# Power wheelchair with rising and tilting seat

**Who needs it**
- People who spend the whole day in a wheelchair and cannot shift their own weight. They need to reach eye level, relieve pressure and lie back without help.
- We sell to rehabilitation dealers, who set each chair up for its user and service it.
- 2,000 chairs a year.

**Seating**
- User up to 158 kg, who may also stand on the footplates
- Seat rises 305 mm and tilts 50°, without shifting the user's weight off the base
- Back opens to at least 140° from the seat; legs rise by at least 70°
- Every posture holds without power
- Seat depth adjustable by at least 40 mm
- Seat pan, lowered and level, at most 550 mm above the floor at its middle

**Driving**
- At least 8 km/h on the level
- 10° ramps for a few minutes, with the heaviest user
- Kerbs of 50 mm
- Ground clearance of 50 mm with the heaviest user
- Letting go of the control stops the chair and holds it

**Size and mass**
- Drives straight through an 800 mm doorway
- At most 1,350 mm long with the legs down
- Turns round within a 1,500 mm circle
- At most 210 kg without the user

**Power**
- 24 V; four hours' use at an average of 300 W
- Charges through a three-pin XLR socket within the user's reach
- Batteries can be changed with the seat in place

**Fits with**
- Headrests on a 20 mm square stem
- Four-point tie-downs in vehicles

**Environment**
- Indoors and outdoors, in rain and road dirt

The designer's answer:

## What the numbers ask

Chair and user together weigh 188 + 158 = 346 kg. A 10° ramp pulls back with 346 × 9.81 × sin 10° = 589 N, and rolling adds about 68 N. The lift raises the user and some 55 kg of seat and frame, 2.1 kN. A user who stands on the footplates puts 1.55 kN on the legrest.

## Where the axle, the lift and the tilt go

| Choice | Taken | Loses, and why |
|---|---|---|
| Driven axle | Middle: toes reach 668 mm from it at the shortest seat depth, a 1.34 m circle | Under the back, 284 mm further aft: toes at 951 mm, 1.9 m. At the chassis front, 250 mm ahead: rear casters trail to 826 mm as a turn begins, 1.65 m |
| Lift | Scissor: its two frames close to about 100 mm overall | One-stage column: over 305 mm long, so it takes the batteries' room |
| Tilt | Seat's rear slides 185 mm forward as its front rises | Fixed rear hinge: the load point on the cushion moves back 232 mm instead of 47 |
| Battery access | Sled, out backward | Through the top: the lift's frame stands about 30 mm above the lid |

## Six wheels on uneven ground

A middle axle needs casters at both ends, and rigid ones would hang the drive wheels over a hollow. Each drive arm therefore turns on an axle in its front caster arm, 44 mm ahead of that arm's own pivot. A caster that climbs carries this axle up 13 mm, while the drive wheel stays on the ground. The drive damper stands 6 mm short of full length, so the wheel can drop 6 × 200/102 = 12 mm. With the casters trailing, front and rear wheels rise 59 mm.

Each of the six arms has a coil-over damper with its own end stops and a preload ring for the user's weight.

## Force on each axis

| Axis | Needs | Has |
|---|---|---|
| Drive wheel | 657 N × 0.175 m / 2 = 57 N m on the ramp, 6 on the level | 24 lasting, 100 peak |
| Lift | 2.1 kN × 5.1 (lowest position) = 10.7 kN | 12 kN |
| Tilt | 1.95 kN × 330/63 = 10.2 kN; raised legs add 0.26 kN × 300/63 = 1.2 kN | 12 kN |
| Recline | about 100 kg at 0.27 m, lever 0.091 m: 2.9 kN | 3.5 kN |
| Legrest | about 27 kg at 0.3 m, lever 0.055 m: 1.4 kN | 6 kN |
| Leg length | 1.55 kN, standing | holds 2.5 kN |
| Back slide | user's drag, unknown | 1 kN, to be tested |

All six actuators have self-locking screws, which are to hold each posture without power. The lift uses 97 mm of its 100 mm stroke and the tilt 54 of 60.

The lift's 12 kN goes through a 12 mm eye pin in double shear: 12,000/(2 × 113) = 53 MPa. It acts 38 mm off the middle, so the nearer of the scissor's two foot pivots, 169 mm apart, takes 12,000 × (84.5 + 38)/169 = 8,700 N: 8,700/(16 × 8) = 68 MPa on bushes rated for 250. These pins sit 8 mm deep at their full 16 mm diameter, so the thread carries no shear. Welded frames vary, so a picked shim up to 2 mm thick takes up the side play at each of the 14 pivots.

## A seat that follows the body

The front of the seat frame telescopes in its side tubes, in two steps of 25 mm. The back hinges at the seat's rear, and its shell slides down 120 mm as it reclines. The footplates run out 120 mm as the legs rise. A folded footplate lies on its calf pad, clear of a user who transfers. The armrests flip back.

## Materials and processes at 2,000 a year

| Pieces | Material | Process and what it asks |
|---|---|---|
| Chassis, lift, seat frame | S235 and S355 steel | Laser, brake, saw, weld: flat plates and stock tube, few special tools |
| Caster arms | A356 aluminium | Gravity die casting: draft, open underside, milled bores |
| Drive arms | S355 | Drop forging: 6° draft, flat milled back |
| Drive wheel rims, footplates, joystick arm | A380 aluminium | Pressure die casting: thin ribbed walls |
| Seat rails, armrest posts, legrest column | 6063-T6 | Extrusion: slots and grooves come with the section |
| Pans, back shell | 5052 aluminium | Laser and brake |
| Pivot pins | 23MnB4 | Cold heading, rolled threads |
| Lift rollers | Phenolic laminate | Turned; run in plain steel channels |
| Covers, joystick case | ASA | Injection moulding: 2 to 3 mm walls, drafted |
| Cushions, pads | Foam | Moulded |

The main bought parts are the gearmotors with brakes, actuators, dampers, tyres, bearings, two 12 V 55 Ah batteries, lamps and control modules.

## Cables that cross moving joints

The power module stands behind the rear cover with its plugs downward, out of the wet. One bus cable climbs to the seat in a folding two-link guide. A 310 mm loop then follows the sliding seat; its ends are never more than 230 mm apart. A module on the seat switches the other five actuators, so their leads need not come down to the chassis. The bus ends at the joystick, which also holds the charging socket.

## Building it and opening it again

1. Weld and coat the chassis; hang the front caster arms, the drive arms on them, then the rear arms.
2. Fit covers, casters, drive wheels and lamps.
3. Build the lift, tilt and seat frame as one module and bolt it on.
4. Add back, legrest, armrests and cushions.
5. Slide in the wired batteries; close the rear wall and cover.

To change batteries, take off the rear cover, unplug the module, take off the rear wall and draw out the sled.

## Check against the brief

| Target | Verdict |
|---|---|
| 158 kg user | Actuators suffice before friction, except that the back slide's load is unknown; they and the structure to be tested. Standing on the footplates: toes reach 718 mm ahead of the axle with the seat at its deepest, trailing front casters bear at 325, so forward tipping has to be worked out |
| Lift 305 mm, tilt 50° | Travel met; moving the heaviest user to be tested, as friction may use up the small reserve of force |
| Weight stays over the base | Load point moves back 47 mm at full tilt, and at most 49 on the way; stability with the seat raised to be tested |
| Back 140°, legs 70° | Met: 160° and 82° |
| Holds without power | Screws are self-locking, but the tilt carries up to 10.2 + 1.2 = 11.4 kN of its 12 on estimated masses: the supplier must confirm its holding force |
| Depth 40 mm | Met: 50 mm |
| Pan 550 mm | Met: 498 mm, at the seat's lowest tilt, which is 3° nose up |
| 8 km/h | Met: 150 rpm on a 175 mm radius is 9.9 km/h |
| 10° ramp | Torque met; motor heating to be tested |
| 50 mm kerb | Travel 59 mm; climbing to be tested |
| Clearance 50 mm | Chassis 64 mm as set for a medium user, an estimated 55 at 158 kg, to be measured. The footplates stay higher, even let out 40 mm with the legs down: their brackets end 318 mm below the seat's rear pivot, which stands at 422 mm, and the seat's 3° nose up lifts them 31 mm. That leaves 422 + 31 − 318 − 40 = 95 mm, and 95 − 9 = 86 at 158 kg |
| Stops when the control is released | Brakes fall in; to be tested on the slope |
| 800 mm doorway | Met: 692 mm over armrest and joystick |
| Length 1,350 mm | Met: 1,216 mm, and about 1,270 with the seat at its deepest |
| 1,500 mm circle | Met: 1.34 m, and 1.44 m with the seat at its deepest |
| 210 kg | 188 kg, about 191 with the 60 Ah batteries: only 9% under the limit on an estimate, so not shown until weighed |
| Four hours at 300 W | **Missed**: 1,320 Wh / 300 W = 4.4 h nominal, but lead batteries give about 15% less at this current, some 3.7 h; to be tested. Before release it must get 60 Ah batteries, as 4 × 300 / (24 × 0.85) = 59 Ah; these 2% to spare rest on a guessed loss, so a run with them must show the four hours. They add about 3 kg, and whether they fit the bay has to be worked out |
| XLR charging, 20 mm stem | Met: three-pin socket in the joystick's case; headrest socket 20.6 mm square inside |
| Batteries changed, seat in place | Met, with the seat lowered: the booted poles reach about 297 mm, under the top bar at 309 |
| Tie-downs | Four loops; strength to be tested. **Missed at the front**: the front tie-down loops sit on the sprung drive arms, so their pull passes through the 20 mm axles. Before release they must move to the welded chassis; a place where a hook gets in between the front cover and the caster arm, and the straps' way past the shroud, have to be worked out |
| Rain and dirt | To be tested |

The model doesn't yet have the two changes due before release: it still has the 55 Ah batteries and the front tie-down loops on the drive arms.

Still open:

- The lift has only 11% in hand before friction, and the tilt about 5% when it starts with the legs raised. Friction has to be worked out; if it takes more, they need stronger actuators or longer levers.
- A front caster swings out to 409 mm from the middle as the chair reverses, so the user must not change direction inside a doorway. Either the swivels move in by over 9 mm each, or the buyer must agree to this limit.

Trade-offs I accept:

- The back's hinge lies about 125 mm behind the cushion's face, which leaves a step between the cushions in deep recline.
- Full tilt and full recline cannot be combined: the controller stops both before the back passes level.
- A heavy user needs the preload rings reset.

design.py (build123d, millimetres) builds the pieces and their assembly, and ends with product, the parts list, where each made piece names the folder of its shop programs. Its other words: bodies: what moves as one, the first standing still; joins: how the copies of a body hold; joints: a tree, each at 0 in the pose drawn; stops: copies that meet at the end of a range; loops: pins that close a linkage; rolls: how it runs on the floor; springs: their two ends; cables: drawn only; order: each copy with the way it comes from, and how far; show: about six seconds of the product at work; along: threaded on before the wire is fixed; carries: the load of its use; yearly: how many are made in a year; spec: the ratings, loads, sizes and flows of such a product; drives: what moves each axis; tools: tool points with their payload. Part 1 of 7:

FILE: design.py
"""Mid-wheel-drive power wheelchair with a 305 mm scissor lift and a 50 degree tilt. X forward, Y left, Z up; the origin lies on the floor under the drive axle."""

import math
from bisect import bisect
from functools import cache
from itertools import accumulate

from build123d import *


X, Y, Z = Vector(1, 0, 0), Vector(0, 1, 0), Vector(0, 0, 1)
SIDES = (1, -1)  # left, right
ADD, CUT, KEEP = Mode.ADD, Mode.SUBTRACT, Mode.INTERSECT
sin, cos, tan = (lambda a, f=f: f(math.radians(a)) for f in (math.sin, math.cos, math.tan))

# Wheels
TYRE_R, TYRE_HALF, WHEEL_Y, TREAD_BLOCKS = 175, 35, 271, 44
RIM_R, BEAD_R, BEAD_HALF, RIM_FACE, RIM_JOINT = 122, 101.2, 24, 30, -2  # 3.00-8 rim: bead seat 202.4
SPOKES, RIM_SCREW_R, WHEEL_BOLT_R, RIM_SCREW_SEAT, WHEEL_BOLT_SEAT = 6, 93, 43, 21, 25
HUB_T, HUB_D, HUB_BACK, SHAFT_D, KEY, KEYWAY = 8, 36, -32, 20, 6, 12.8  # parallel key DIN 6885 6 x 6
CASTER_R, CASTER_HALF, CASTER_BEAD_R, CASTER_BEAD_HALF, CASTER_RIM_R, CASTER_HUB = 89, 22.5, 52, 16, 61, 25
CASTER_SCREW_R, TRAIL, FORK_T, FORK_HALF, FORK_TOP = 25, 45, 6, 31, 208
FRONT_SWIVEL, REAR_SWIVEL = (370, 275), (415, 208)
HEAD_BOTTOM, HEAD_TOP, LOW_BEARING, HIGH_BEARING = 214, 283, 215, 254
STEM_D, SWIVEL_D, SWIVEL_WIDTH, SWIVEL_SHOULDER = 17, 35, 10, 30  # ball bearing 6003

# Chassis
BOX_T, BOX_HALF, BOX_FLOOR, BOX_TOP, BOX_FRONT, BOX_REAR = 3, 128, 66, 305, 219, -272
SIDE_T, TRAY_T = 6, 8  # the sides carry the arms' axles and the dampers' bosses
BOX_INNER = BOX_HALF - SIDE_T
WALL_SCREWS, WALL_TONGUES, WALL_LUG = (113, 296), (45, 85), (35, 18)  # the rear wall stands in slots, is screwed to two lugs, and comes off from behind, with the seat down
TOP_BAR, TOP_BAR_AT = (20, 15), (-310, 309)  # it ties the rear seat posts, above the batteries' way out
SLED_T, SLED_FRONT, SLED_LIP, KEEPER, KEEPER_X = 2, 186.5, 35, (20, 3), (-115, 150)  # both batteries and the fuse slide out on a sled
REAR_WALL, BOX_CHIN = -228, (190, 104)  # the floor ends at this x, the front slopes up to this z
BATTERY, BATTERY_X, BATTERY_ROOM = (138, 229, 210), 77, 4  # 12 V 55 Ah block, sold to 2 each way; the bay is so much larger
TERMINAL_AT, TERMINAL_D, TERMINAL_HIGH, TERMINAL_TAPPED = (40, 76), 16, 6, 10  # each pole has an M6 insert
CABLE_LUG_T, CABLE_LUG_REACH, BATTERY_LEAD, BOOT_WALL = 2, 24, 8, 2.5
STRAP, STRAP_SCREW_X, STRAP_WASHER = (25, 1.5), 162, (5.3, 15, 1.2)
REAR_POST, REAR_POST_Y, REAR_POST_X = (20, 35), 128, (-357, -255)
POST, POST_Z, POST_BACK = 25, (270, 366), BOX_FRONT - 25  # each front post stands in a notch of the box's corner
COVER_SCREWS, COVER_HALF, COVER_Z, COVER_DEPTH, SHELL = (88, 111), 137, (68, 304), 32, 3
FRONT_COVER_FOOT, REAR_COVER_HALF = 92, 120
LID_SCREWS, LID_TOP = [(x, s * y) for x, y in ((BOX_FRONT - 18, 70), (REAR_WALL + 31, 111)) for s in SIDES], 328
GUARD_SCREWS, GUARD_Y, SKIRT, STAY = (-60, 100), 141, 300, (20, 30)
LAMP_AT, LAMP_FOOT, LAMP_ARM_T, LAMP_TAB_SCREWS = (250, 312, 379), (176, 290, 346), 4, (319, 331)
POWER_SCREWS, FUSE_X = (105, 235), -185
REAR_LAMPS = [(y, 255) for y in (77, -77, 41, -41)]

# Suspension
ARM_PIVOT, DRIVE_PIVOT = (156, 87), (200, 123)
PIVOT_PLATE_T, ROOT, ROOT_FACED = 10, (139.2, 216.8), (226, 216)  # the arm's inner and outer face: y, and how far along x they are milled (a rear arm's outer face less far)
DRIVE_PLATE_Y, DRIVE_PLATE_T, DRIVE_EYE = 218, 12, (34, 24)  # the eye: across and long
DRIVE_AXLE_D, DRIVE_AXLE_HEAD, DRIVE_BUSH = 20, (27.5, 2.5), (23, 30)  # the drive arm turns on an axle that is pressed through the front caster arm
STUB_D, STUB_TAPPED, STUB_BUSH, STUB_WASHER = 25, 21, (28, 35), (10.5, 30, 2.5)  # the caster arms' axles, welded into the chassis
STUB_PLAY = 0.5  # between an arm's outer bush and its washer, as the weld sets the axle's length
MOTOR_SLOPE, MOTOR_DROP, MOTOR_Y, MOTOR_D, MOTOR_LENGTH, LEVER_LEAN = 23.5, 35, 183, 84, 316, 15
GEARBOX_SCREWS = [(32 * a, 32 * b) for a in SIDES for b in SIDES]
# Coil-over dampers. The chair's weight presses the drive wheels' dampers in, so these wheels can drop 12 into a hollow and rise 23
FRONT_UNIT, LONG_DAMPER, SHORT_DAMPER = (125, 26, 20), (125, 18, 26), (100, 13, 21)  # eye to eye, stroke, the preload ring's face under the top eye
FRONT_DAMPER, REAR_DAMPER, DRIVE_DAMPER = ((205, 196, 164), 36, 125), ((-244, 154, 88), 31, 100), ((98, 196, 133), 5, 119)  # lower eye, lean, length as it stands
FRONT_SPRING, REAR_SPRING, DRIVE_SPRING = (6, 6.5, 96), (6.5, 4.5, 69), (6.5, 6, 90)  # wire, coils, free length
MOTOR_BUFFER, MOTOR_BUFFER_AT = (25, 16), (160, 183, 120)  # it catches the motor when a front caster is up and its drive wheel hangs
SPRING_D, SPRING_SEAT, BUFFER_TOP, DAMPER_D, RING_T = 38, 15, 25, 24, 5
DAMPER_EYE, EYE_SUNK, EYE_TAPPED, EYE_SPOT, LONG_BOSS, SHORT_BOSS = 12, 8, 27, 27.5, 30, 22  # each eye turns on a shoulder screw that is sunk into a boss
BRACKET_T = 4
LOOP_D, LOOP_R, LOOP_LEG, LOOP_SPLAY = 8, 19, 57, 36
REAR_LOOP, REAR_LOOP_SLOPE = (-309, 274), 50  # along the strap, welded along both legs

# Lift and tilt module: its own frame stands nose up on the seat brackets
MODULE_Z, PRE_TILT = 373.5, 3
ARM_T, HALF_ARM, SCISSOR_ANGLE, FOOT = 8, 210, 59, (163, 5)
LIFTED, LIFT_TRAVEL = 300, 305  # as it stands, and at the most
FLANGE, PLAY, SHIM = 1, 0.3, (16.1, 22, 1)
GAP = FLANGE + PLAY + SHIM[2]  # between two plates of a pivot: the bush's flange, its play, and a shim that is picked, 0 to 2 thick, to suit the frames as welded
INNER_Y = 80.5
OUTER_Y = INNER_Y + ARM_T + GAP
CHANNEL, CHANNEL_T, FRAME_HALF = (36, 16), 4, 118
FRAME_REAR, REAR_TUBE, REAR_TUBE_WALL, LOWER_FRONT, UPPER_FRONT, STRIP_T = -315, (40, 35), 5, 197, 180, 12
FRAME_BOLTS, FRAME_SHIM = (89, -280), 1  # the module drops between its brackets with room to spare, which shims take up
REST, REST_SCREWS, LIFT_RESTS, TILT_REST = (40, 14), 10, (-293, 110), 134  # lowered and level, the seat lies on these blocks and not on the lead screws
UPPER_W = FOOT[1] + 2 * HALF_ARM * sin(SCISSOR_ANGLE)
LEVER_T, LEVER_BOLTS, LEVER_TUBE, LEVER_TUBE_D, LIFT_PIN = 6, [(-112, 12), (-84, 27)], (-92, -14), 35, (-105, 50)
INNER_TIE, OUTER_TIE, BRIDGE_X = (-27, 4), (-30, 0), -300
LIFT_EYE, LIFT_Y, TILT_EYE, TILT_Y = (-298, 3), 38, (-298, 368), -35
LUG_T, LUG_GAP, EYE_R, EYE_D, EYE_WIDTH = 6, 18, 12, 12, 17
LUG_HOLE = EYE_D + 0.2  # in lugs that are drilled before welding, as no drill reaches them after
DOWEL_TIGHT = 0.02  # a dowel's hole is reamed so much under its size, so that every dowel is tight
TILT_PIVOT, TILT_ARM, SEAT_LINK, TILT_ANGLE, TILT_MOST = (200, 335), 271, 237, 31, 50
TILT_ARM_Y = FRAME_HALF + ARM_T + GAP
TILT_BEAM, TILT_BEAM_WALL, TILT_BEAM_AT, TILT_PIN = (30, 50), 5, (29, 21), (18, 70)
TRACK_X, CHEEK_Y, CHEEK_T = (-330, -98), TILT_ARM_Y + ARM_T + GAP, 6
ROLLER_D, ROLLER_LENGTH, TRACK_STOP = CHANNEL[0] - 2 * CHANNEL_T - 0.5, 13.5, (10, 12, 27)
GUIDE_X, GUIDE_T, GUIDE_STUD, GUIDE_FOOT, GUIDE_TOP, GUIDE_LINKS = -374.25, 2, 17, (-32, 12), (-66, 345), (165, 203)

# Seat: its own frame has the origin on the sliding pivot
DECK, SIDE_TUBE, SIDE_TUBE_X, SEAT_HALF = 53, 40, (136, 549), 212
SEAT_SLIDE, SEAT_SLIDE_X, DEPTH_STEP, DEPTH_STEPS = (35, 3), (254, 644), 25, 2  # the front of the frame telescopes in the side tubes, and sets the seat's depth
REAR_CROSS, FRONT_CROSS, REAR_CROSS_X, FRONT_CROSS_X, CROSS_BARS, BAR = (40, 25), (40, 20), 70, 620, (260, 440), (40, 6)
RAIL, RAIL_X, RAIL_Z, RAIL_SCREWS, RAIL_SCREW_Z = (30, 40), (35, 599), 12, (117, 317, 517), 41
PAN_T, PAN_SCREWS, TAPE_T = 2, [(x, y) for x in (190, 400) for y in (192, -192)], 2
FRONT_DECK, FRONT_PAN_X, FRONT_PAN_SCREWS = DECK + PAN_T, (440, 647), (140, -140)  # the front pan slides over the rear one
FRONT_UNDER = FRONT_DECK - FRONT_CROSS[1]
SEAM, HEM = 2.4, 8  # of the cushions: how deep a seam is drawn in, and how high the lower one lies
BACK_HINGE, HINGE_PLATE_T, RECLINE_RANGE = (22, 157), 6, (-5, 70)
UPRIGHT, UPRIGHT_X, UPRIGHT_Z = (30, 25), 57, (250, 620)
BACK_Y = SEAT_HALF + GAP
HINGE_SCREWS, BRACKET_SCREWS, SHELL_SCREWS = (272, 312), (400, 510), (350, 430, 510, 590)
HINGE_BLANK, BRACKET_BLANKS = (46, 200), [(3, 535), (3, 382)]  # tapped holes for accessories, closed by screws
BACK_SHELL_T, BACK_SHELL_Z, BACK_FLANGE, BACK_SHOE_Z, CLEVIS_SCREW_Y = 3, (235, 725), (22, 160), (335, 605), 23
HEADREST_Z, HEADREST_SCREWS, HEADREST_STEM, HEADREST_X = (665, 715), (30, 15), 20, -34  # a socket on the sliding shell takes a headrest's square stem
RECLINE_EYES, RECLINE_Y, BACK_TUBE, BACK_TUBE_AT = [(-60, 100), (-8, 470)], 30, 30, (24, 470)
LEG_HINGE, LEG_RANGE, LEG_EYES, STOP_CROSS_X = (632, 5), (0, 82), [(578, -45), (585, -282)], 570
EYE_SLEEVE, SLEEVE_PLAY = (12.1, 18), 0.5  # it stiffens the pin across the column, and carries the legrest actuator's rear eye
SLIDE_LENGTH, SLIDE_STROKE, SLIDE_PLAY = 265, 120, 0.2  # the footplates run out as the legrest rises, and the back runs down as it reclines
LENGTH_FREE = 45  # the controller lets the footplates out 40 with the legrest under 20 degrees, and further in step with it, to their whole stroke at so many degrees
LENGTH_EYE, BACK_SLIDE_EYE, BACK_SLIDE_Y = (627, -28), (55.5, 523), -30
COLUMN_X, COLUMN_HALF, COLUMN_INNER, COLUMN_Z, NOSE_X, NOSE_T = (576, 605), 76, 48, (-345, -15), 600, 3  # two rails, and the centre and wall of the arched nose between them
LEG_BOLT_X, KNEE_BOLTS, RAIL_END_SCREWS = 587, (-55, -80), [(582, -297), (582, -323)]
FOOT_Y, FOOT_BRACKET_T, FOOT_SHOE_Z, FOOT_SHOE_PLAY, ANKLE_BOLTS = 64, 20, (-318, -150), 0.3, (-184, -210, -283)  # each footplate's bracket runs on the front of its rail
FOOT_HINGE, FOOT_SAG, FOOT_FOLD, FOOT_DROP, EAR_R, EAR_T = (648, -258), 2, 92, 33, 11, 6
HEEL, HEEL_DRAFT, HEEL_SCREW, TOE_SCREW = 9, 2, (645, -305), (297, 26)
CALF_X, CALF_Y, CALF_Z, CALF_SCREW_Y = 656, 84, -96, 110
ARMREST_PIVOT, ARMREST_LEAN, ARMREST_Y, ARMREST_FLIP = (354, 52), 10, 297, 90
ARM_POST, ARM_POST_Z, POST_GROOVE, POST_TIE = (62, 24), (-44, 292), (8, 3), (87, 3.6)  # the tie: height and width
ARM_STOP, CLAMP_X, CLAMP_SCREWS, CHEEK_SCREW_Z = (-40, -40), (308, 376), (320, 364), -3
LATCH_X, LATCH_FRONT, LATCH_OPEN, LATCH_PIN, CATCH, CATCH_D = 47, 18, 9, 8, (50, -44.5), 12
SHOE_FLOOR, SHOE_SCREWS, LATCH_SPRING, LATCH_SPRING_Z, LATCH_SPRING_X = 38, (24, -24), (0.9, 14, 30), 40, (26, 52)
PAD_RAIL_X, PAD_RAIL_Z, PAD_RAIL_T, PAD_SCREWS, HEAD_SCREWS, FRONT_HEAD_SCREW = (215, 570), 362, 10, (345, 462), (254, 280), 262
HIP_Y, HIP_AT, HIP_STEP, HANDLE_SCREWS = 276, 170, 30, (32, 52)
STICK_PIVOTS, STICK_ARM_Y, STICK_ARM_Z, STICK_AT, STICK_X = (494, 655), (-20, 26), (293, 311), (603, 393.5), 52
STICK_SWING, STICK_HUB, STICK_LINK, LINK_SHOULDER = 90, 15, (9, 8), 10  # the parallelogram's second bar lies inside the arm
CASE_WALL, CASE_FOOT, CASE_MOUNT, CASE_SEAM, GASKET_T = 2.4, -78, 76, 1, 1.5
BOARD_SCREWS, BOARD_POSTS, END_SCREWS, END_SEAT = [(100, 20), (100, -20)], [(160, 20), (160, -20)], [(21, 0), (186, 0)], -3
STICK_SCREWS, STICK_R, STICK_SEAL_Z, COLLAR_WAIST = [(8 * a, 8 * b) for a in SIDES for b in SIDES], 18.5, 7.7, 15
BOARD, BOARD_Z, SOCKET_X, SCREEN_X, SCREEN_Z = (28, 172, 27), 3, 97, 138, 24
BOARD_CORNER, BUS_SOCKET_X, CHARGE_SOCKET_X, DISPLAY_SOCKET_X = 8, 84, 114, 130
HORN_AT, HORN_PORT, HORN_PORT_D, MEMBRANE = (72, 17), (58, 0, -63), 2, (10, 0.3)  # the horn hangs under the board, and sounds through ports over the bracket, behind a membrane
CASE_EAR, BUS_HOLE, BUS_HOLE_D = (60, -32, 33), (39, 0, -66), 20  # the bus plug passes through the hole
SEAT_MODULE_Y, SEAT_MODULE_SCREW = -100, 62
KEY_AT, KEY_CLIPS = (585, -225, 5), (470, 518)


def turned_by(point, angle, about=(0, 0)):
    """A point of the side view, turned nose up about another."""
    x, z = point[0] - about[0], point[1] - about[1]
    return about[0] + x * cos(angle) - z * sin(angle), about[1] + x * sin(angle) + z * cos(angle)


def moved_by(point, shift):
    return point[0] + shift[0], point[1] + shift[1]


def lift_angle(height):
    """The scissor's angle with the seat so far above its lowest place."""
    return math.degrees(math.asin(sin(SCISSOR_ANGLE) - (LIFTED - height) / (2 * HALF_ARM)))


def tilt_arm_angle(tilt):
    return math.degrees(math.asin((UPPER_W + SEAT_LINK * sin(tilt) - TILT_PIVOT[1]) / TILT_ARM))


def slide_x(tilt):
    """Where the seat's rear rollers stand in their tracks."""
    return TILT_PIVOT[0] - TILT_ARM * cos(tilt_arm_angle(tilt)) - SEAT_LINK * cos(tilt)


def lift_pin(height):
    return moved_by(turned_by(LIFT_PIN, -lift_angle(height)), FOOT)


def tilt_pin(tilt):
    return moved_by(turned_by(TILT_PIN, tilt_arm_angle(TILT_ANGLE) - tilt_arm_angle(tilt)), TILT_PIVOT)


def lift_stroke(height):
    return math.dist(LIFT_EYE, lift_pin(height)) - math.dist(LIFT_EYE, lift_pin(LIFTED))


def tilt_stroke(tilt):
    return math.dist(TILT_EYE, tilt_pin(tilt)) - math.dist(TILT_EYE, tilt_pin(TILT_ANGLE))


def recline_stroke(angle):
    return math.dist(RECLINE_EYES[0], turned_by(RECLINE_EYES[1], angle, BACK_HINGE)) - math.dist(*RECLINE_EYES)


def leg_stroke(angle):
    return math.dist(LEG_EYES[0], turned_by(LEG_EYES[1], angle, LEG_HINGE)) - math.dist(*LEG_EYES)


def top_eye(damper):
    (x, _, z), lean, length = damper
    return moved_by(turned_by((0, length), lean), (x, z))


def arm_swing(pivot, damper, unit):
    """Degrees that an arm has risen with its damper at full length, and closed."""
    a, b = math.dist(pivot, damper[0][::2]), math.dist(pivot, top_eye(damper))
    between = lambda c: math.degrees(math.acos((a * a + b * b - c * c) / (2 * a * b)))
    return [round(between(damper[2]) - between(c), 2) for c in (unit[0], unit[0] - unit[1])]


def frame(point, angle=0, y=0):
    """A frame at a point of the side view, turned nose up."""
    return Pos(point[0], y, point[1]) * Rot(0, -angle, 0)


def aimed(start, end, y):
    return frame(start, math.degrees(math.atan2(end[1] - start[1], end[0] - start[0])), y)


def facing(point, way):
    """A place whose z points that way."""
    way = Vector(way).normalized()
    return Plane(point, x_dir=(Y if abs(way.X) > 0.99 else X - way * way.X), z_dir=way).location


def beside(point, y, side, way=1):
    """A place at a point of the side view, y out on that side; its z points outward (way 1) or inward."""
    return facing((point[0], side * y, point[1]), Y * side * way)


def layer(y, thick, side):
    """Where a plate lies whose inner face is y out on that side."""
    return Pos(0, y if side > 0 else -y - thick, 0)


def turned_over(side):
    """For a piece that serves on the right upside down."""
    return Rot(90 - 90 * side, 0, 0)


def lug_pair(y):
    return [Pos(0, y, 0) * layer(LUG_GAP / 2, LUG_T, s) for s in SIDES]


MODULE = frame((0, MODULE_Z), PRE_TILT)
INNER = MODULE * frame(FOOT, -SCISSOR_ANGLE)
OUTER = MODULE * frame((FOOT[0], UPPER_W), SCISSOR_ANGLE)
NOSE = MODULE * frame(TILT_PIVOT)
TILT = NOSE * Rot(0, tilt_arm_angle(TILT_ANGLE), 0)
SEAT = MODULE * frame((slide_x(TILT_ANGLE), UPPER_W), TILT_ANGLE)
LIFT_ACTUATOR = MODULE * aimed(LIFT_EYE, lift_pin(LIFTED), LIFT_Y)
TILT_ACTUATOR = MODULE * aimed(TILT_EYE, tilt_pin(TILT_ANGLE), TILT_Y)
RECLINE_ACTUATOR = SEAT * aimed(*RECLINE_EYES, RECLINE_Y)
LEG_ACTUATOR = SEAT * aimed(*LEG_EYES[::-1], 0)
LENGTH_ACTUATOR, BACK_SLIDE_ACTUATOR = SEAT * frame(LENGTH_EYE, -90), SEAT * frame(BACK_SLIDE_EYE, -90, BACK_SLIDE_Y)
LIFT_LENGTH, TILT_LENGTH = math.dist(LIFT_EYE, lift_pin(LIFTED)), math.dist(TILT_EYE, tilt_pin(TILT_ANGLE))
RECLINE_LENGTH, LEG_LENGTH = math.dist(*RECLINE_EYES), math.dist(*LEG_EYES)
POST_Y = ARMREST_Y + ARM_POST[1] / 2
POSTS = [SEAT * frame(ARMREST_PIVOT, -ARMREST_LEAN, s * POST_Y) for s in SIDES]
PADS = [SEAT * Pos(0, s * POST_Y, PAD_RAIL_Z) for s in SIDES]
STICK = SEAT * frame(STICK_AT, 0, -POST_Y)
WHEELS = [beside((0, TYRE_R), WHEEL_Y, s) for s in SIDES]
MOTOR = frame((0, TYRE_R), -MOTOR_SLOPE)
CORNERS = [(end, s) for end in (1, -1) for s in SIDES]  # front left, front right, rear left, rear right
SWIVELS = [Pos(end * x, s * y, 0) for end, s in CORNERS for x, y in [FRONT_SWIVEL if end > 0 else REAR_SWIVEL]]
CASTERS = [swivel * Pos(TRAIL, 0, CASTER_R) for swivel in SWIVELS]
REAR_PIVOT = (-ARM_PIVOT[0], ARM_PIVOT[1])
FRONT_SWING, REAR_SWING = arm_swing(ARM_PIVOT, FRONT_DAMPER, FRONT_UNIT), arm_swing(REAR_PIVOT, REAR_DAMPER, SHORT_DAMPER)
DAMPERS = [(damper, unit, s) for damper, unit in ((FRONT_DAMPER, FRONT_UNIT), (DRIVE_DAMPER, LONG_DAMPER), (REAR_DAMPER, SHORT_DAMPER)) for s in SIDES]
DAMPER_FEET = [frame((x, z), lean, s * y) for ((x, y, z), lean, _), _, s in DAMPERS]
DAMPER_TOPS = [foot * Pos(0, 0, damper[2]) for foot, (damper, _, _) in zip(DAMPER_FEET, DAMPERS)]
_span = math.dist(GUIDE_FOOT, GUIDE_TOP)
_rise = math.degrees(math.atan2(GUIDE_TOP[1] - GUIDE_FOOT[1], GUIDE_TOP[0] - GUIDE_FOOT[0]) - math.acos((GUIDE_LINKS[0] ** 2 + _span**2 - GUIDE_LINKS[1] ** 2) / (2 * GUIDE_LINKS[0] * _span)))
GUIDE_KNEE = moved_by(GUIDE_FOOT, turned_by((GUIDE_LINKS[0], 0), _rise))
LOWER_GUIDE, UPPER_GUIDE = (MODULE * Plane((GUIDE_X + way * 0.25, *end), x_dir=(0, GUIDE_KNEE[0] - end[0], GUIDE_KNEE[1] - end[1]), z_dir=X * way).location for end, way in ((GUIDE_FOOT, 1), (GUIDE_TOP, -1)))


# Sketches and features


def outline(points):
    """A face on XY through corners (x, y) or (x, y, radius)."""
    spots, ends = [Vector(*p[:2]) for p in points], []
    for k, (spot, p) in enumerate(zip(spots, points)):
        back, on = spots[k - 1] - spot, spots[(k + 1) % len(spots)] - spot
        half = back.get_angle(on) / 2
        if len(p) < 3 or not p[2] or half > 89.8:
            ends.append((spot,))
            continue
        room = [v.length * (0.49 if len(q) > 2 and q[2] else 0.98) for v, q in ((back, points[k - 1]), (on, points[(k + 1) % len(spots)]))]
        run, back, on = min(p[2] / tan(half), *room), back.normalized(), on.normalized()
        ends.append((spot + back * run, spot + (back + on).normalized() * run * (1 - sin(half)) / cos(half), spot + on * run))
    edges = []
    for here, there in zip(ends, ends[1:] + ends[:1]):
        edges += [Edge.make_three_point_arc(*here)] if len(here) > 1 else []
        edges.append(Edge.make_line(here[-1], there[0]))
    return Face(Wire(edges))


def box(x0, x1, y0, y1, r=0):
    return [(x0, y0, r), (x1, y0, r), (x1, y1, r), (x0, y1, r)]


def both_ways(points):
    """An outline from its half at +y."""
    return [*points, *((p[0], -p[1], *p[2:]) for p in points[::-1] if p[1])]


def inset(points, by):
    """The same outline, so much smaller all round."""
    spots, out = [Vector(*p[:2]) for p in points], []
    hand = math.copysign(1, sum(a.cross(b).Z for a, b in zip(spots, spots[1:] + spots[:1])))
    for k, (spot, p) in enumerate(zip(spots, points)):
        a, b = (Z.cross(v.normalized()) * hand for v in (spot - spots[k - 1], spots[(k + 1) % len(spots)] - spot))
        new = spot + (a + b) * by / (1 + a.dot(b))
        out.append((new.X, new.Y, max(p[2] - by * math.copysign(1, a.cross(b).Z * hand), 0.3) if len(p) > 2 and p[2] else 0))
    return out


def strip(path, thick, radius):
    """The section of a bent sheet: path runs along its middle, radius is that inside the bends."""
    spots, sides = [Vector(*p) for p in path], ([], [])
    normals = [Z.cross((b - a).normalized()) for a, b in zip(spots, spots[1:])]
    for k, spot in enumerate(spots):
        a, b = normals[max(k - 1, 0)], normals[min(k, len(normals) - 1)]
        for side, way in zip(sides, SIDES):
            new, bend = spot + (a + b) * way * thick / 2 / (1 + a.dot(b)), a.cross(b).Z * way
            side.append((new.X, new.Y, 0 if abs(bend) < 1e-6 else radius + thick * (bend < 0)))
    return sides[0] + sides[1][::-1]


def slot(start, end, width):
    a, b = Vector(*start), Vector(*end)
    side, on = Z.cross((b - a).normalized()) * width / 2, (b - a).normalized() * width / 2
    return Face(Wire([Edge.make_line(a - side, b - side), Edge.make_three_point_arc(b - side, b + on, b + side), Edge.make_line(b + side, a + side), Edge.make_three_point_arc(a + side, a - on, a - side)]))


def disc(centre, d):
    return Pos(*centre) * Face(Wire.make_circle(d / 2))


def sketch(shape):
    return shape if isinstance(shape, Face) else outline(shape)


def upright(shape, z0, z1, mode=ADD):
    """Extrudes a sketch of the plan (x, y)."""
    extrude(Pos(0, 0, z0) * sketch(shape), z1 - z0, dir=Z, mode=mode)


def across(shape, y0, y1, mode=ADD):
    """Extrudes a sketch of the side view (x, z)."""
    extrude(Plane.XZ.offset(-y0) * sketch(shape), y1 - y0, dir=Y, mode=mode)


def lengthwise(shape, x0, x1, mode=ADD):
    """Extrudes a sketch of the front view (y, z)."""
    extrude(Plane.YZ.offset(x0) * sketch(shape), x1 - x0, dir=X, mode=mode)


def tapered(points, z0, z1, draft, at=Location()):
    """A prism that narrows from z0 toward z1."""
    wires = [at * Pos(0, 0, z) * outline(p).outer_wire() for p, z in ((points, z0), (inset(points, abs(z1 - z0) * tan(draft)), z1))]
    return Solid.make_loft(wires, ruled=True)


def spun(profile, at=Location()):
    """A solid of revolution about z from corners (r, z)."""
    return at * Solid.revolve(Plane.XZ * outline(profile), 360, Axis.Z)


def lathe(profile, mode=ADD):
    revolve(Plane.XZ * outline(profile), Axis.Z, mode=mode)


def rod(start, way, d, length):
    return Solid.make_cylinder(d / 2, length, Plane(start, z_dir=way))


def cone(start, way, d, length, draft):
    return Solid.make_cone(d / 2, d / 2 - length * tan(draft), length, Plane(start, z_dir=way))


def holes(starts, way, d, depth):
    add([rod(start, way, d, depth) for start in starts], mode=CUT)


def blind_hole(start, way, d, depth):
    """A drilled hole with its point."""
    add(spun([(0, -3), (d / 2, -3), (d / 2, depth), (0, depth + 0.3 * d)], facing(start, way)), mode=CUT)


def blind_thread(start, way, tapped):
    """M10."""
    blind_hole(start, way, 8.5, tapped + 4)
    holes([start], way, 10, tapped)


def side_holes(points, d, y0=-400, y1=400):
    holes([(x, y0, z) for x, z in points], Y, d, y1 - y0)


def plan_holes(points, d, z0=-400, z1=400):
    holes([(x, y, z0) for x, y in points], Z, d, z1 - z0)


def end_holes(points, d, x0=-400, x1=400):
    holes([(x0, y, z) for y, z in points], X, d, x1 - x0)


def ring_of(r, count, first=0):
    return [(r * cos(first + 360 * k / count), r * sin(first + 360 * k / count)) for k in range(count)]


def hexagon(across_flats):
    return ring_of(across_flats / 2 / cos(30), 6)


def tube_plug(w, h, wall=2):
    """It closes a rectangular tube that ends at z = 0."""
    with BuildPart() as part:
        upright(box(-w / 2, w / 2, -h / 2, h / 2, 1.5 * wall), 0, 2.5)
        upright(inset(box(-w / 2, w / 2, -h / 2, h / 2, 1.5 * wall), wall - 0.02), -10, 0)
        upright(box(2 * wall - w / 2, w / 2 - 2 * wall, 2 * wall - h / 2, h / 2 - 2 * wall, 1), -10, 0, CUT)
    return part.part


def box_tube(feature, w, h, wall, start, end):
    """Rectangular tube, its corners rounded by 1.5 walls."""
    feature(box(-w / 2, w / 2, -h / 2, h / 2, 1.5 * wall), start, end)
    feature(box(wall - w / 2, w / 2 - wall, wall - h / 2, h / 2 - wall, 0.5 * wall), start, end, CUT)


def round_tube(d, wall, length):
    """Along z from 0."""
    with BuildPart() as part:
        upright(disc((0, 0), d), 0, length)
        plan_holes([(0, 0)], d - 2 * wall, 0, length)
    return part.part


def flat_plate(points, thick, drilled=()):
    """A plate in the side view, from y = 0, with holes (diameter, places)."""
    with BuildPart() as part:
        across(points, 0, thick)
        for d, places in drilled:
            side_holes(places, d)
    return part.part


def other_hand(shape):
    with BuildPart() as part:
        add(shape)
        mirror(about=Plane.XZ, mode=Mode.REPLACE)
    return part.part


# Sculpted bodies: lofts through rows of sizes


def eased(rows, count, weigh=5):
    """Rows at even steps, on curves that pass through the given ones and never overshoot them."""
    steps = [math.hypot(b[0] - a[0], max(abs(v - u) for u, v in zip(a[1:weigh], b[1:weigh]))) for a, b in zip(rows, rows[1:])]
    rates = [[(v - u) / h for u, v in zip(a, b)] for a, b, h in zip(rows, rows[1:], steps)]
    slopes = [rates[0], *([2 * p * q / (p + q) if p * q > 0 else 0 for p, q in zip(a, b)] for a, b in zip(rates, rates[1:])), rates[-1]]
    out = []
    for i in range(count):
        s, k = i * sum(steps) / (count - 1), 0
        while k < len(steps) - 1 and s > steps[k]:
            s, k = s - steps[k], k + 1
        t, h = s / steps[k], steps[k]
        out.append([(1 + 2 * t) * (1 - t) ** 2 * a + t * (1 - t) ** 2 * h * p + t * t * (3 - 2 * t) * b + t * t * (t - 1) * h * q for a, b, p, q in zip(rows[k], rows[k + 1], slopes[k], slopes[k + 1])])
    return out


def arch(x, y0, y1, base, crown, n, slope):
    """A section across X that stands on its base, y0 to y1 wide. n: 2 an ellipse, 3 full, 6 nearly square; its sides lean in by slope."""
    y, half, high = (y0 + y1) / 2, (y1 - y0) / 2, crown - base
    lean, turns = min(slope * abs(high), 0.6 * half), [k * 180 / 400 for k in range(401)]
    rise = [abs(sin(t)) ** (2 / n) if 0 < k < 400 else 0 for k, t in enumerate(turns)]
    fine = [Vector(x, y + (half - lean * r) * math.copysign(abs(cos(t)) ** (2 / n), cos(t)), base + high * r) for t, r in zip(turns, rise)]
    run = [0, *accumulate((b - a).length for a, b in zip(fine, fine[1:]))]
    spots = [(bisect(run, s := run[-1] * k / 16) - 1, s) for k in range(1, 16)]
    points = [fine[0], *(fine[i] + (fine[i + 1] - fine[i]) * ((s - run[i]) / (run[i + 1] - run[i])) for i, s in spots), fine[-1]]
    ways = [Vector(0, -lean, way * high).normalized() * (run[-1] / 16) for way in SIDES]
    return Wire([Edge.make_spline(points, ways, parameters=list(range(17)), scale=False), Edge.make_line((x, y0, base), (x, y1, base))])


def rounded(row, depth, how):
    """Rows that close an end over depth: a "dome", or a barrel about "y" or "z"."""
    x, y0, y1, base, crown, n = row
    y, out = (y0 + y1) / 2, []
    for f in (0.14, 0.22, 0.3, 0.4, 0.5, 0.6, 0.7, 0.8, 0.87, 0.93, 0.97, 0.99, 1):
        fy, fz = {"dome": (f, f), "y": (1, f), "z": (f, 1 - (1 - f) ** 4 * 1.5)}[how]
        out.append((x + depth * (1 - math.sqrt(1 - f * f)), y + (y0 - y) * fy, y + (y1 - y) * fy, base, base + (crown - base) * fz, n))
    return out


def laid(rows, start=None, end=None, count=36):
    rows = (rounded(rows[0], *start) if start else rows[:1]) + rows[1:-1] + (rounded(rows[-1], -end[0], end[1])[::-1] if end else rows[-1:])
    return eased(rows, count)


def vault(rows, start=None, end=None, draft=2, count=36):
    """A smooth solid along X through rows (x, y0, y1, base, crown, n)."""
    rows = laid(rows, start, end, count)
    near = [(rows[max(k - 1, 0)], rows[min(k + 1, len(rows) - 1)]) for k in range(len(rows))]
    steep = [min(math.hypot(1, max(abs(b[1] - a[1]), abs(b[2] - a[2])) / (b[0] - a[0])), 4) for a, b in near]
    return Solid.make_loft([arch(*row, tan(draft) * s) for row, s in zip(rows, steep)])


def upholstery(rows, count=22):
    """A cushion along X on z = 0 through rows (x, half width, side, trough, middle); the last three are heights. Each side panel lies between two seams."""
    wires = []
    for x, half, side, trough, middle in eased(rows, count, 3):
        y, z = half - 0.06 * side, 0.85 * side
        panel = [(half, 0), (half - 0.3, HEM), (half - 0.3 - SEAM / 2, HEM + 0.6), (y - SEAM / 2, z + SEAM / 2)]
        top = [(y - 1.5 * SEAM, z - SEAM / 2), (y - 19, side), (0.72 * half, 0.45 * side + 0.55 * trough), (0.42 * half, trough)]
        points = [(x, *p) for p in (*top, (0, middle), *((-y, z) for y, z in top[::-1]))]
        crown = Edge.make_spline(points, [(0, -6, 22), (0, -6, -22)], parameters=[0, 0.7, 2, 3.6, 5.6, 7.6, 9.2, 10.5, 11.2], scale=False)
        rest = [points[-1], *((x, -y, z) for y, z in panel[::-1]), *((x, y, z) for y, z in panel), points[0]]
        wires.append(Wire([crown, *(Edge.make_line(a, b) for a, b in zip(rest, rest[1:]))]))
    return Solid.make_loft(wires)


# Standard parts

CAP_HEADS = {5: (8.5, 5), 6: (10, 6), 8: (13, 8), 12: (18, 12), 16: (24, 16)}
BUTTON_HEADS = {4: (7.6, 2.2), 5: (9.5, 2.75), 6: (10.5, 3.3), 8: (14, 4.4), 10: (17.5, 5.5)}
NUTS = {6: (10, 5.2, 7), 8: (13, 6.8, 9.2), 10: (16, 8.4, 11.4), 12: (18, 10.8, 14.4)}
RIVET_NUT, CLINCH_NUT, INSERT = 7, 8.7, 5  # the holes for M5, M6 and M4
SHOULDER_SCREWS = {6: (10, 4.5, 5, 9.5), 8: (13, 5.5, 6, 11), 12: (18, 9, 10, 16)}  # ISO 7379: head, its height, thread, its length


def shank(d, length):
    return [(d / 2, 0), (d / 2, 0.6 - length), (d / 2 - 0.6, -length), (0, -length)]


@cache
def cap_screw(d, length):
    head, high = CAP_HEADS[d]
    with BuildPart() as part:
        lathe([(0, high), (head / 2 - 0.1 * high, high), (head / 2, 0.9 * high), (head / 2, 0), *shank(d, length)])
        upright(hexagon(0.8 * d), 0.45 * high, high, CUT)
    return part.part


@cache
def button_screw(d, length):
    head, high = BUTTON_HEADS[d]
    with BuildPart() as part:
        lathe([(0, high), (0.4 * d, high), (0.45 * head, 0.4 * high), (head / 2, 0.15 * high), (head / 2, 0), *shank(d, length)])
        upright(hexagon(0.6 * d), 0.35 * high, high, CUT)
    return part.part


@cache
def hex_bolt(d, length):
    with BuildPart() as part:
        upright(hexagon(NUTS[d][0]), 0, {6: 4, 8: 5.3, 10: 6.4}[d])
        lathe([(0, 0), *shank(d, length)])
    return part.part


@cache
def stud(d, length):
    with BuildPart() as part:
        lathe([(0, 0), *shank(d, length)])
    return part.part


@cache
def tapping_screw(d, length):
    with BuildPart() as part:
        lathe([(0, 0.83 * d), (0.62 * d, 0.83 * d), (0.95 * d, 0.45 * d), (0.95 * d, 0), (d / 2, 0), (d / 2, 0.8 * d - length), (0.1 * d, -length), (0, -length)])
    return part.part


@cache
def pan_screw(d, length):
    with BuildPart() as part:
        lathe([(0, 0.8 * d), (0.53 * d, 0.8 * d), (0.93 * d, 0.36 * d), (0.93 * d, 0), *shank(d, length)])
    return part.part


@cache
def shoulder_screw(d, length):
    head, high, thread, run = SHOULDER_SCREWS[d]
    with BuildPart() as part:
        lathe([(0, high), (head / 2 - 1, high), (head / 2, high - 1), (head / 2, 0), (d / 2 - 0.02, 0), (d / 2 - 0.02, -length), *((r, z - length) for r, z in shank(thread, run))])
        upright(hexagon(d / 2), 0.4 * high, high, CUT)
    return part.part


@cache
def lock_nut(d):
    flats, steel, high = NUTS[d]
    with BuildPart() as part:
        upright(hexagon(flats), 0, steel)
        add(cone((0, 0, steel), Z, 0.94 * flats, high - steel, 19))
        plan_holes([(0, 0)], d)
    return part.part


@cache
def ring(bore, outside, width):
    return round_tube(outside, (outside - bore) / 2, width)


@cache
def thin_nut(d):
    with BuildPart() as part:
        upright(hexagon(NUTS[d][0]), 0, d / 2)
        plan_holes([(0, 0)], d)
    return part.part


@cache
def dowel(d, length):
    """Its middle is the origin; it is m6."""
    r, end = d / 2 + 0.006, length / 2
    with BuildPart() as part:
        lathe([(0, -end), (r - 0.5, -end), (r, 1.5 - end), (r, end - 1.5), (r - 0.5, end), (0, end)])
    return part.part


def make_rivet_nut():  # its flush head and the bulge that setting makes are left out
    with BuildPart() as part:
        lathe([(2.7, 0), (RIVET_NUT / 2, 0), (RIVET_NUT / 2, -10), (2.5, -10), (2.5, -4), (2.7, -4)])
    return part.part


def make_clinch_nut():
    with BuildPart() as part:
        lathe([(3, -0.9), (CLINCH_NUT / 2, -0.9), (CLINCH_NUT / 2, 0), (5.5, 0), (5.5, 4), (3, 4)])
    return part.part


def make_insert():
    with BuildPart() as part:
        lathe([(2, 0), (INSERT / 2, 0), (INSERT / 2, -6), (2, -6)])
    return part.part


@cache
def flanged_bush(bore, outside, flange, length):
    """The flange stands on z = 0, the sleeve points down."""
    with BuildPart() as part:
        lathe([(bore / 2 + 0.02, 1), (flange / 2, 1), (flange / 2, 0), (outside / 2, 0), (outside / 2, 1.5 - length), (outside / 2 - 0.3, 1 - length), (bore / 2 + 0.02, 1 - length)])
    return part.part


def make_rivet():
    grip = 2 * GUIDE_T + 0.7
    with BuildPart() as part:
        head = [(0, 3.6), (2.2, 3.2), (4, 2), (5.25, 0), (3, 0)]
        lathe(head + [(r, -grip - z) for r, z in head[::-1]])
    return part.part


def grommet(sheet, hole):
    r = hole / 2
    with BuildPart() as part:
        lathe([(r - 2, -2), (r - 0.2, -2), (r + 0.8, 0), (r, 0), (r, sheet), (r + 3, sheet), (r + 3, sheet + 2, 1), (r - 2, sheet + 2)])
    return part.part


# Chassis

MOTOR_LEAD_HOLE, GROMMET_D = (-140, 282), 36  # a plug passes through each grommet
PLUG_PITCH, PLUG_OUT = 23, 23
REAR_LAMP_PLUG, MOTOR_PLUG, BUS_PLUG, LAMP_PLUG = (PLUG_PITCH * (k + 0.5) for k in range(4))
BATTERY_PLUG, LEAD_HOLE_Z = -REAR_LAMP_PLUG, 139  # only the batteries' two-pole plug passes through the rear wall
WALL_NOTCH, WALL_NOTCH_D, WALL_NOTCH_NECK = (92, 294), 22, 20  # the motors' and the headlamps' leads lie in open notches, above the batteries


def make_box_floor():
    with BuildPart() as part:
        upright(box(BOX_REAR, BOX_CHIN[0], -BOX_INNER, BOX_INNER), BOX_FLOOR, BOX_FLOOR + BOX_T)
        plan_holes([(x, y) for x in (-195, -250) for y in (90, -90)], 8)  # drains
        for s in SIDES:
            upright(box(REAR_WALL - 0.2, REAR_WALL + BOX_T + 0.8, s * (WALL_TONGUES[0] - 1), s * (WALL_TONGUES[1] + 1)), BOX_FLOOR, BOX_FLOOR + BOX_T, CUT)
    return part.part


def make_box_side():
    ear = [(-350, BOX_TOP), (-350, 280, 8), (-315, 225, 20), (-315, 157, 16), (BOX_REAR, 125, 20)]  # for the rear damper and the tie-down loop
    with BuildPart() as part:
        across([(BOX_REAR, BOX_FLOOR), (BOX_CHIN[0], BOX_FLOOR, 8), (BOX_FRONT, BOX_CHIN[1] - 9, 8), (BOX_FRONT, POST_Z[0]), (POST_BACK, POST_Z[0]), (POST_BACK, BOX_TOP), *ear], 0, SIDE_T)
        side_holes([ARM_PIVOT, REAR_PIVOT], STUB_D + 0.2)
        side_holes([top_eye(FRONT_DAMPER), top_eye(DRIVE_DAMPER)], LONG_BOSS + 0.2)
        side_holes([top_eye(REAR_DAMPER)], SHORT_BOSS + 0.2)
        side_holes([REAR_DAMPER[0][::2]], 20)  # the rear damper's lower screw goes in through it
        side_holes([MOTOR_LEAD_HOLE], GROMMET_D)
    return part.part


WALL_LIP, POST_INNER = 28, BOX_HALF - POST

def make_front_wall():
    """Its outer face at x = 0, its top lip toward -x."""
    middle, floor, top = -BOX_T / 2, BOX_FLOOR + BOX_T + BOX_T / 2 * cos(45), BOX_TOP - BOX_T / 2
    chin = BOX_CHIN[1] - BOX_FLOOR - BOX_T - 6
    with BuildPart() as part:
        across(strip([(middle - chin, floor), (middle, floor + chin), (middle, top), (-WALL_LIP, top)], BOX_T, BOX_T), -BOX_INNER, BOX_INNER)
        for s in SIDES:
            add(frame((middle - chin, floor), 45) * Solid.make_box(12, 8, 8, Plane((-6, s * BOX_INNER - 4, -4))), mode=CUT)
            lengthwise(box(s * POST_INNER, s * BOX_HALF, POST_Z[0], BOX_TOP + 1), -30, 1, CUT)
        plan_holes([(x - BOX_FRONT, y) for x, y in LID_SCREWS[:2]], RIVET_NUT, 290, 310)
        end_holes([(s * COVER_SCREWS[0], COVER_SCREWS[1]) for s in SIDES], RIVET_NUT)
    return part.part


def make_rear_wall():
    """Its outer face at x = 0. It is 1 narrower each way than the box."""
    with BuildPart() as part:
        lengthwise(box(1 - BOX_INNER, BOX_INNER - 1, BOX_FLOOR + BOX_T, BOX_TOP - 1, 3), 0, BOX_T)
        for s in SIDES:
            lengthwise(box(s * WALL_TONGUES[0], s * WALL_TONGUES[1], BOX_FLOOR, BOX_FLOOR + BOX_T), 0, BOX_T)
        end_holes([(s * y, z) for s in SIDES for y, z in (COVER_SCREWS, POWER_SCREWS)], RIVET_NUT)
        end_holes([(s * WALL_SCREWS[0], WALL_SCREWS[1]) for s in SIDES], 7)
        end_holes([(BATTERY_PLUG, LEAD_HOLE_Z)], GROMMET_D)
        end_holes([(s * WALL_NOTCH[0], WALL_NOTCH[1]) for s in SIDES], WALL_NOTCH_D)
        for s in SIDES:
            lengthwise(slot((s * WALL_NOTCH[0], WALL_NOTCH[1]), (s * WALL_NOTCH[0], BOX_TOP), WALL_NOTCH_NECK), 0, BOX_T, CUT)
    return part.part


def make_notch_grommet():
    """Open at the top, so that the wall comes away from its leads; the notch's neck keeps it in."""
    with BuildPart() as part:
        add(grommet(BOX_T, WALL_NOTCH_D))
        upright(slot((0, 0), (0, 20), WALL_NOTCH_NECK - 4), -2, BOX_T + 2, CUT)
        upright(box(-20, 20, BOX_TOP - 2 - WALL_NOTCH[1], 40), -2, BOX_T + 2, CUT)
    return part.part


def make_top_bar():
    (x, z), half = TOP_BAR_AT, REAR_POST_Y - REAR_POST[0] / 2
    with BuildPart() as part:
        across(box(x, x + TOP_BAR[0], z, z + TOP_BAR[1]), -half, half)
    return part.part


WALL_LUG_Y, WALL_LUG_TAPPED, WALL_LUG_DRILLED = BOX_INNER - WALL_LUG[1] / 2, 15, 19


def make_wall_lug():
    """Square bar from x = 0, which takes a screw of the rear wall and one of the lid."""
    length, half, (x, y) = WALL_LUG[0], WALL_LUG[1] / 2, LID_SCREWS[2]
    with BuildPart() as part:
        lengthwise(box(-half, half, -half, half), 0, length)
        blind_hole((0, 0, 0), X, 5, WALL_LUG_DRILLED)
        end_holes([(0, 0)], 6, 0, WALL_LUG_TAPPED)
        plan_holes([(x - REAR_WALL - BOX_T, y - WALL_LUG_Y)], 5)
    return part.part


SLED_TOP, SLED_HALF = BOX_FLOOR + BOX_T + SLED_T, BOX_INNER - 1.5
STRAP_SCREWS = [(s * STRAP_SCREW_X, 0) for s in SIDES]


def make_battery_sled():
    floor, back = SLED_TOP - SLED_T / 2, REAR_WALL + BOX_T + 0.5 + SLED_T / 2
    with BuildPart() as part:
        across(strip([(SLED_FRONT, floor), (back, floor), (back, floor + SLED_LIP)], SLED_T, SLED_T), -SLED_HALF, SLED_HALF)
        lengthwise(slot((-40, floor + 19), (40, floor + 19), 18), back - SLED_T, back + SLED_T, CUT)  # to pull it by
    return part.part


def make_battery_tray():
    x, y = ((size + BATTERY_ROOM) / 2 for size in BATTERY[:2])
    with BuildPart() as part:
        upright(both_ways([(STRAP_SCREW_X + 12, 20, 6), (158, 20, 4), (158, SLED_HALF, 6), (-158, SLED_HALF, 6), (-158, 34, 6), (FUSE_X - 14, 34, 6)]), 0, TRAY_T)
        for s in SIDES:
            upright(box(s * BATTERY_X - x, s * BATTERY_X + x, -y, y, 3), 0, TRAY_T, CUT)
        plan_holes([(FUSE_X, 0), *STRAP_SCREWS], 5)
    return part.part


POLES, POLE_TOP = [(TERMINAL_AT[0], s * TERMINAL_AT[1]) for s in SIDES], BATTERY[2] + TERMINAL_HIGH


def make_battery():
    x, y = BATTERY[0] / 2, BATTERY[1] / 2
    with BuildPart() as part:
        upright(box(-x, x, -y, y, 6), 0, BATTERY[2])
        add([rod((*p, BATTERY[2]), Z, TERMINAL_D, TERMINAL_HIGH) for p in POLES])
        plan_holes(POLES, 6, POLE_TOP - TERMINAL_TAPPED, POLE_TOP)
    return part.part


def make_cable_lug():
    """Its eye lies on z = 0, and its barrel points along x."""
    with BuildPart() as part:
        upright(disc((0, 0), 12), 0, CABLE_LUG_T)
        upright(box(0, 12, -3.5, 3.5), 0, CABLE_LUG_T)
        add(rod((10, 0, BATTERY_LEAD / 2 - 0.2), X, BATTERY_LEAD, CABLE_LUG_REACH - 10))
        plan_holes([(0, 0)], 6.4)
    return part.part


def make_terminal_boot():
    """It stands on the battery, grips the pole, and covers the screw and the lug."""
    roof, half = TERMINAL_HIGH + 8.5, BATTERY_LEAD / 2 + 0.2
    with BuildPart() as part:
        lathe([(0, 0), (TERMINAL_D / 2 + BOOT_WALL, 0), (TERMINAL_D / 2 + BOOT_WALL, roof + 1.5, 2), (0, roof + 1.5)])
        lengthwise([(-half - 1.5, 0), (half + 1.5, 0), (half + 1.5, roof + 1, 4), (-half - 1.5, roof + 1, 4)], 0, CABLE_LUG_REACH + 4)
        plan_holes([(0, 0)], TERMINAL_D - 0.4, 0, roof)
        lengthwise([(-half, 0), (half, 0), (half, roof - 0.5, 2.5), (-half, roof - 0.5, 2.5)], 0, CABLE_LUG_REACH + 4, CUT)
    return part.part


def make_battery_strap():
    """It runs from the tray over both batteries; its buckle lies at the rear."""
    (wide, t), edge = STRAP, BATTERY_X + BATTERY[0] / 2 + 1.6
    path = both_ways([(TRAY_T + t / 2, STRAP_SCREW_X + 10), (TRAY_T + t / 2, edge + 3), (BATTERY[2] + t / 2, edge)])
    with BuildPart() as part:
        across(strip([(x, z) for z, x in path], t, 1), -wide / 2, wide / 2)
        across(box(-edge - 11, -edge, 120, 165, 3), -wide / 2 - 3, wide / 2 + 3)
        plan_holes(STRAP_SCREWS, 5.5)
    return part.part


def make_battery_keeper():
    """The strapped batteries slide in under it, and it keeps the sled from tipping."""
    with BuildPart() as part:
        lengthwise(box(0, KEEPER[0], 0, KEEPER[1]), *KEEPER_X)
    return part.part


def make_rear_post():
    with BuildPart() as part:
        box_tube(lengthwise, *REAR_POST, 2, *REAR_POST_X)
    return part.part


def make_front_post():
    with BuildPart() as part:
        upright(box(-POST / 2, POST / 2, -POST / 2, POST / 2), *POST_Z)
        side_holes([(0, z) for z in LAMP_TAB_SCREWS], 5)
    return part.part


def make_post_gusset():
    with BuildPart() as part:
        lengthwise([(0, 0, 3), (0, -22, 3), (-POST, -22), (-85, -10, 4), (-85, 0, 3)], 0, BRACKET_T)
    return part.part


def on_module(x, z):
    return moved_by(turned_by((x, z), PRE_TILT), (0, MODULE_Z))


def make_front_seat_bracket():
    foot, top = BOX_TOP + 20, POST_Z[1]
    points = [(*on_module(55, -10), 6), (*on_module(120, -12), 8), (128, foot + 20, 8), (POST_BACK - 20, foot + 16, 30), (POST_BACK, foot), (POST_BACK, top), (POST_BACK + 13, top), (*on_module(205, 17), 10), (*on_module(55, 17), 8)]
    return flat_plate(points, BRACKET_T, [(9, [on_module(FRAME_BOLTS[0] + 28 * k, FOOT[1]) for k in range(4)] + [on_module(66, FOOT[1])])])


def make_rear_seat_bracket():
    top = BOX_TOP + REAR_POST[1]
    return flat_plate([(-355, top), (REAR_POST_X[1], top), (*on_module(-200, -13), 6), (*on_module(-200, 17), 10), (*on_module(-355, 17), 8)], BRACKET_T, [(9, [on_module(FRAME_BOLTS[1] + 28 * k, FOOT[1]) for k in (-1, 0, 1)])])


def make_front_pivot_plate():
    """It doubles the box side round the caster arm's axle and the two damper bosses."""
    points = [(130, 68, 8), (182, 68, 12), (186, 110, 40), (160, 190, 60), (156, 288, 18), (118, 288, 5), (113, 278, 3), (92, 278, 20), (64, 268, 16), (64, 228, 16), (130, 170, 60)]
    return flat_plate(points, PIVOT_PLATE_T, [(STUB_D + 0.2, [ARM_PIVOT]), (LONG_BOSS + 0.2, [top_eye(FRONT_DAMPER), top_eye(DRIVE_DAMPER)])])


def make_rear_pivot_plate():
    return flat_plate(box(-36, 36, -19, 38, 10), PIVOT_PLATE_T, [(STUB_D + 0.2, [(0, 0)])])


def arm_stub_blank():
    """From the box's inside at z = 0; the bushes run on its hard-chromed journal."""
    r, length = STUB_D / 2 - 0.03, ROOT[1] + FLANGE + STUB_PLAY - BOX_INNER
    with BuildPart() as part:
        lathe([(0, 0), (r - 0.8, 0), (r, 0.8), (r, length - 0.8), (r - 0.8, length), (0, length)])
    return part.part


DRIVE_AXLE_SUNK, DRIVE_AXLE_END = DRIVE_AXLE_HEAD[1] + 0.2, DRIVE_PLATE_Y + DRIVE_EYE[1] + FLANGE + 0.2


def drive_stub_blank():
    """From the caster arm's inner face at z = 0. Its shank is 0.04 tight in the arm; the drive arm's bushes run on its hard-chromed journal."""
    head, seat, r = DRIVE_AXLE_HEAD[0] / 2 - 0.25, DRIVE_AXLE_D / 2 + 0.02, DRIVE_AXLE_D / 2 - 0.03
    wide, length, low = ROOT[1] - ROOT[0], DRIVE_AXLE_END - ROOT[0], DRIVE_AXLE_SUNK - DRIVE_AXLE_HEAD[1]
    with BuildPart() as part:
        lathe([(0, low), (head - 0.5, low), (head, low + 0.5), (head, DRIVE_AXLE_SUNK), (seat, DRIVE_AXLE_SUNK), (seat, wide - 1), (r, wide), (r, length - 0.8), (r - 0.8, length), (0, length)])
    return part.part


def tapped_end(blank, tapped, sunk=0):
    end = (0, 0, blank.bounding_box().max.Z)
    with BuildPart() as part:
        add(blank)
        blind_thread(end, -Z, tapped)
        if sunk:
            holes([end], -Z, EYE_D, sunk)
    return part.part


def make_arm_stub():
    return tapped_end(arm_stub_blank(), STUB_TAPPED)


def make_drive_stub():
    return tapped_end(drive_stub_blank(), STUB_TAPPED)


def long_boss_blank():
    r, nose, length = LONG_BOSS / 2, SHORT_BOSS / 2, FRONT_DAMPER[0][1] - DAMPER_EYE / 2 - BOX_INNER
    with BuildPart() as part:
        lathe([(0, 0), (r - 0.8, 0), (r, 0.8), (r, length - 18), (nose, length - 14), (nose, length - 0.5), (nose - 0.5, length), (0, length)])
    return part.part


def make_long_damper_boss():
    return tapped_end(long_boss_blank(), EYE_TAPPED, EYE_SUNK)


SHORT_BOSS_LENGTH = REAR_DAMPER[0][1] - DAMPER_EYE / 2 - BOX_INNER


def short_boss_blank():
    r = SHORT_BOSS / 2
    with BuildPart() as part:
        lathe([(5, 0), (r - 0.5, 0), (r, 0.5), (r, SHORT_BOSS_LENGTH - 0.5), (r - 0.5, SHORT_BOSS_LENGTH), (5, SHORT_BOSS_LENGTH)])
    return part.part
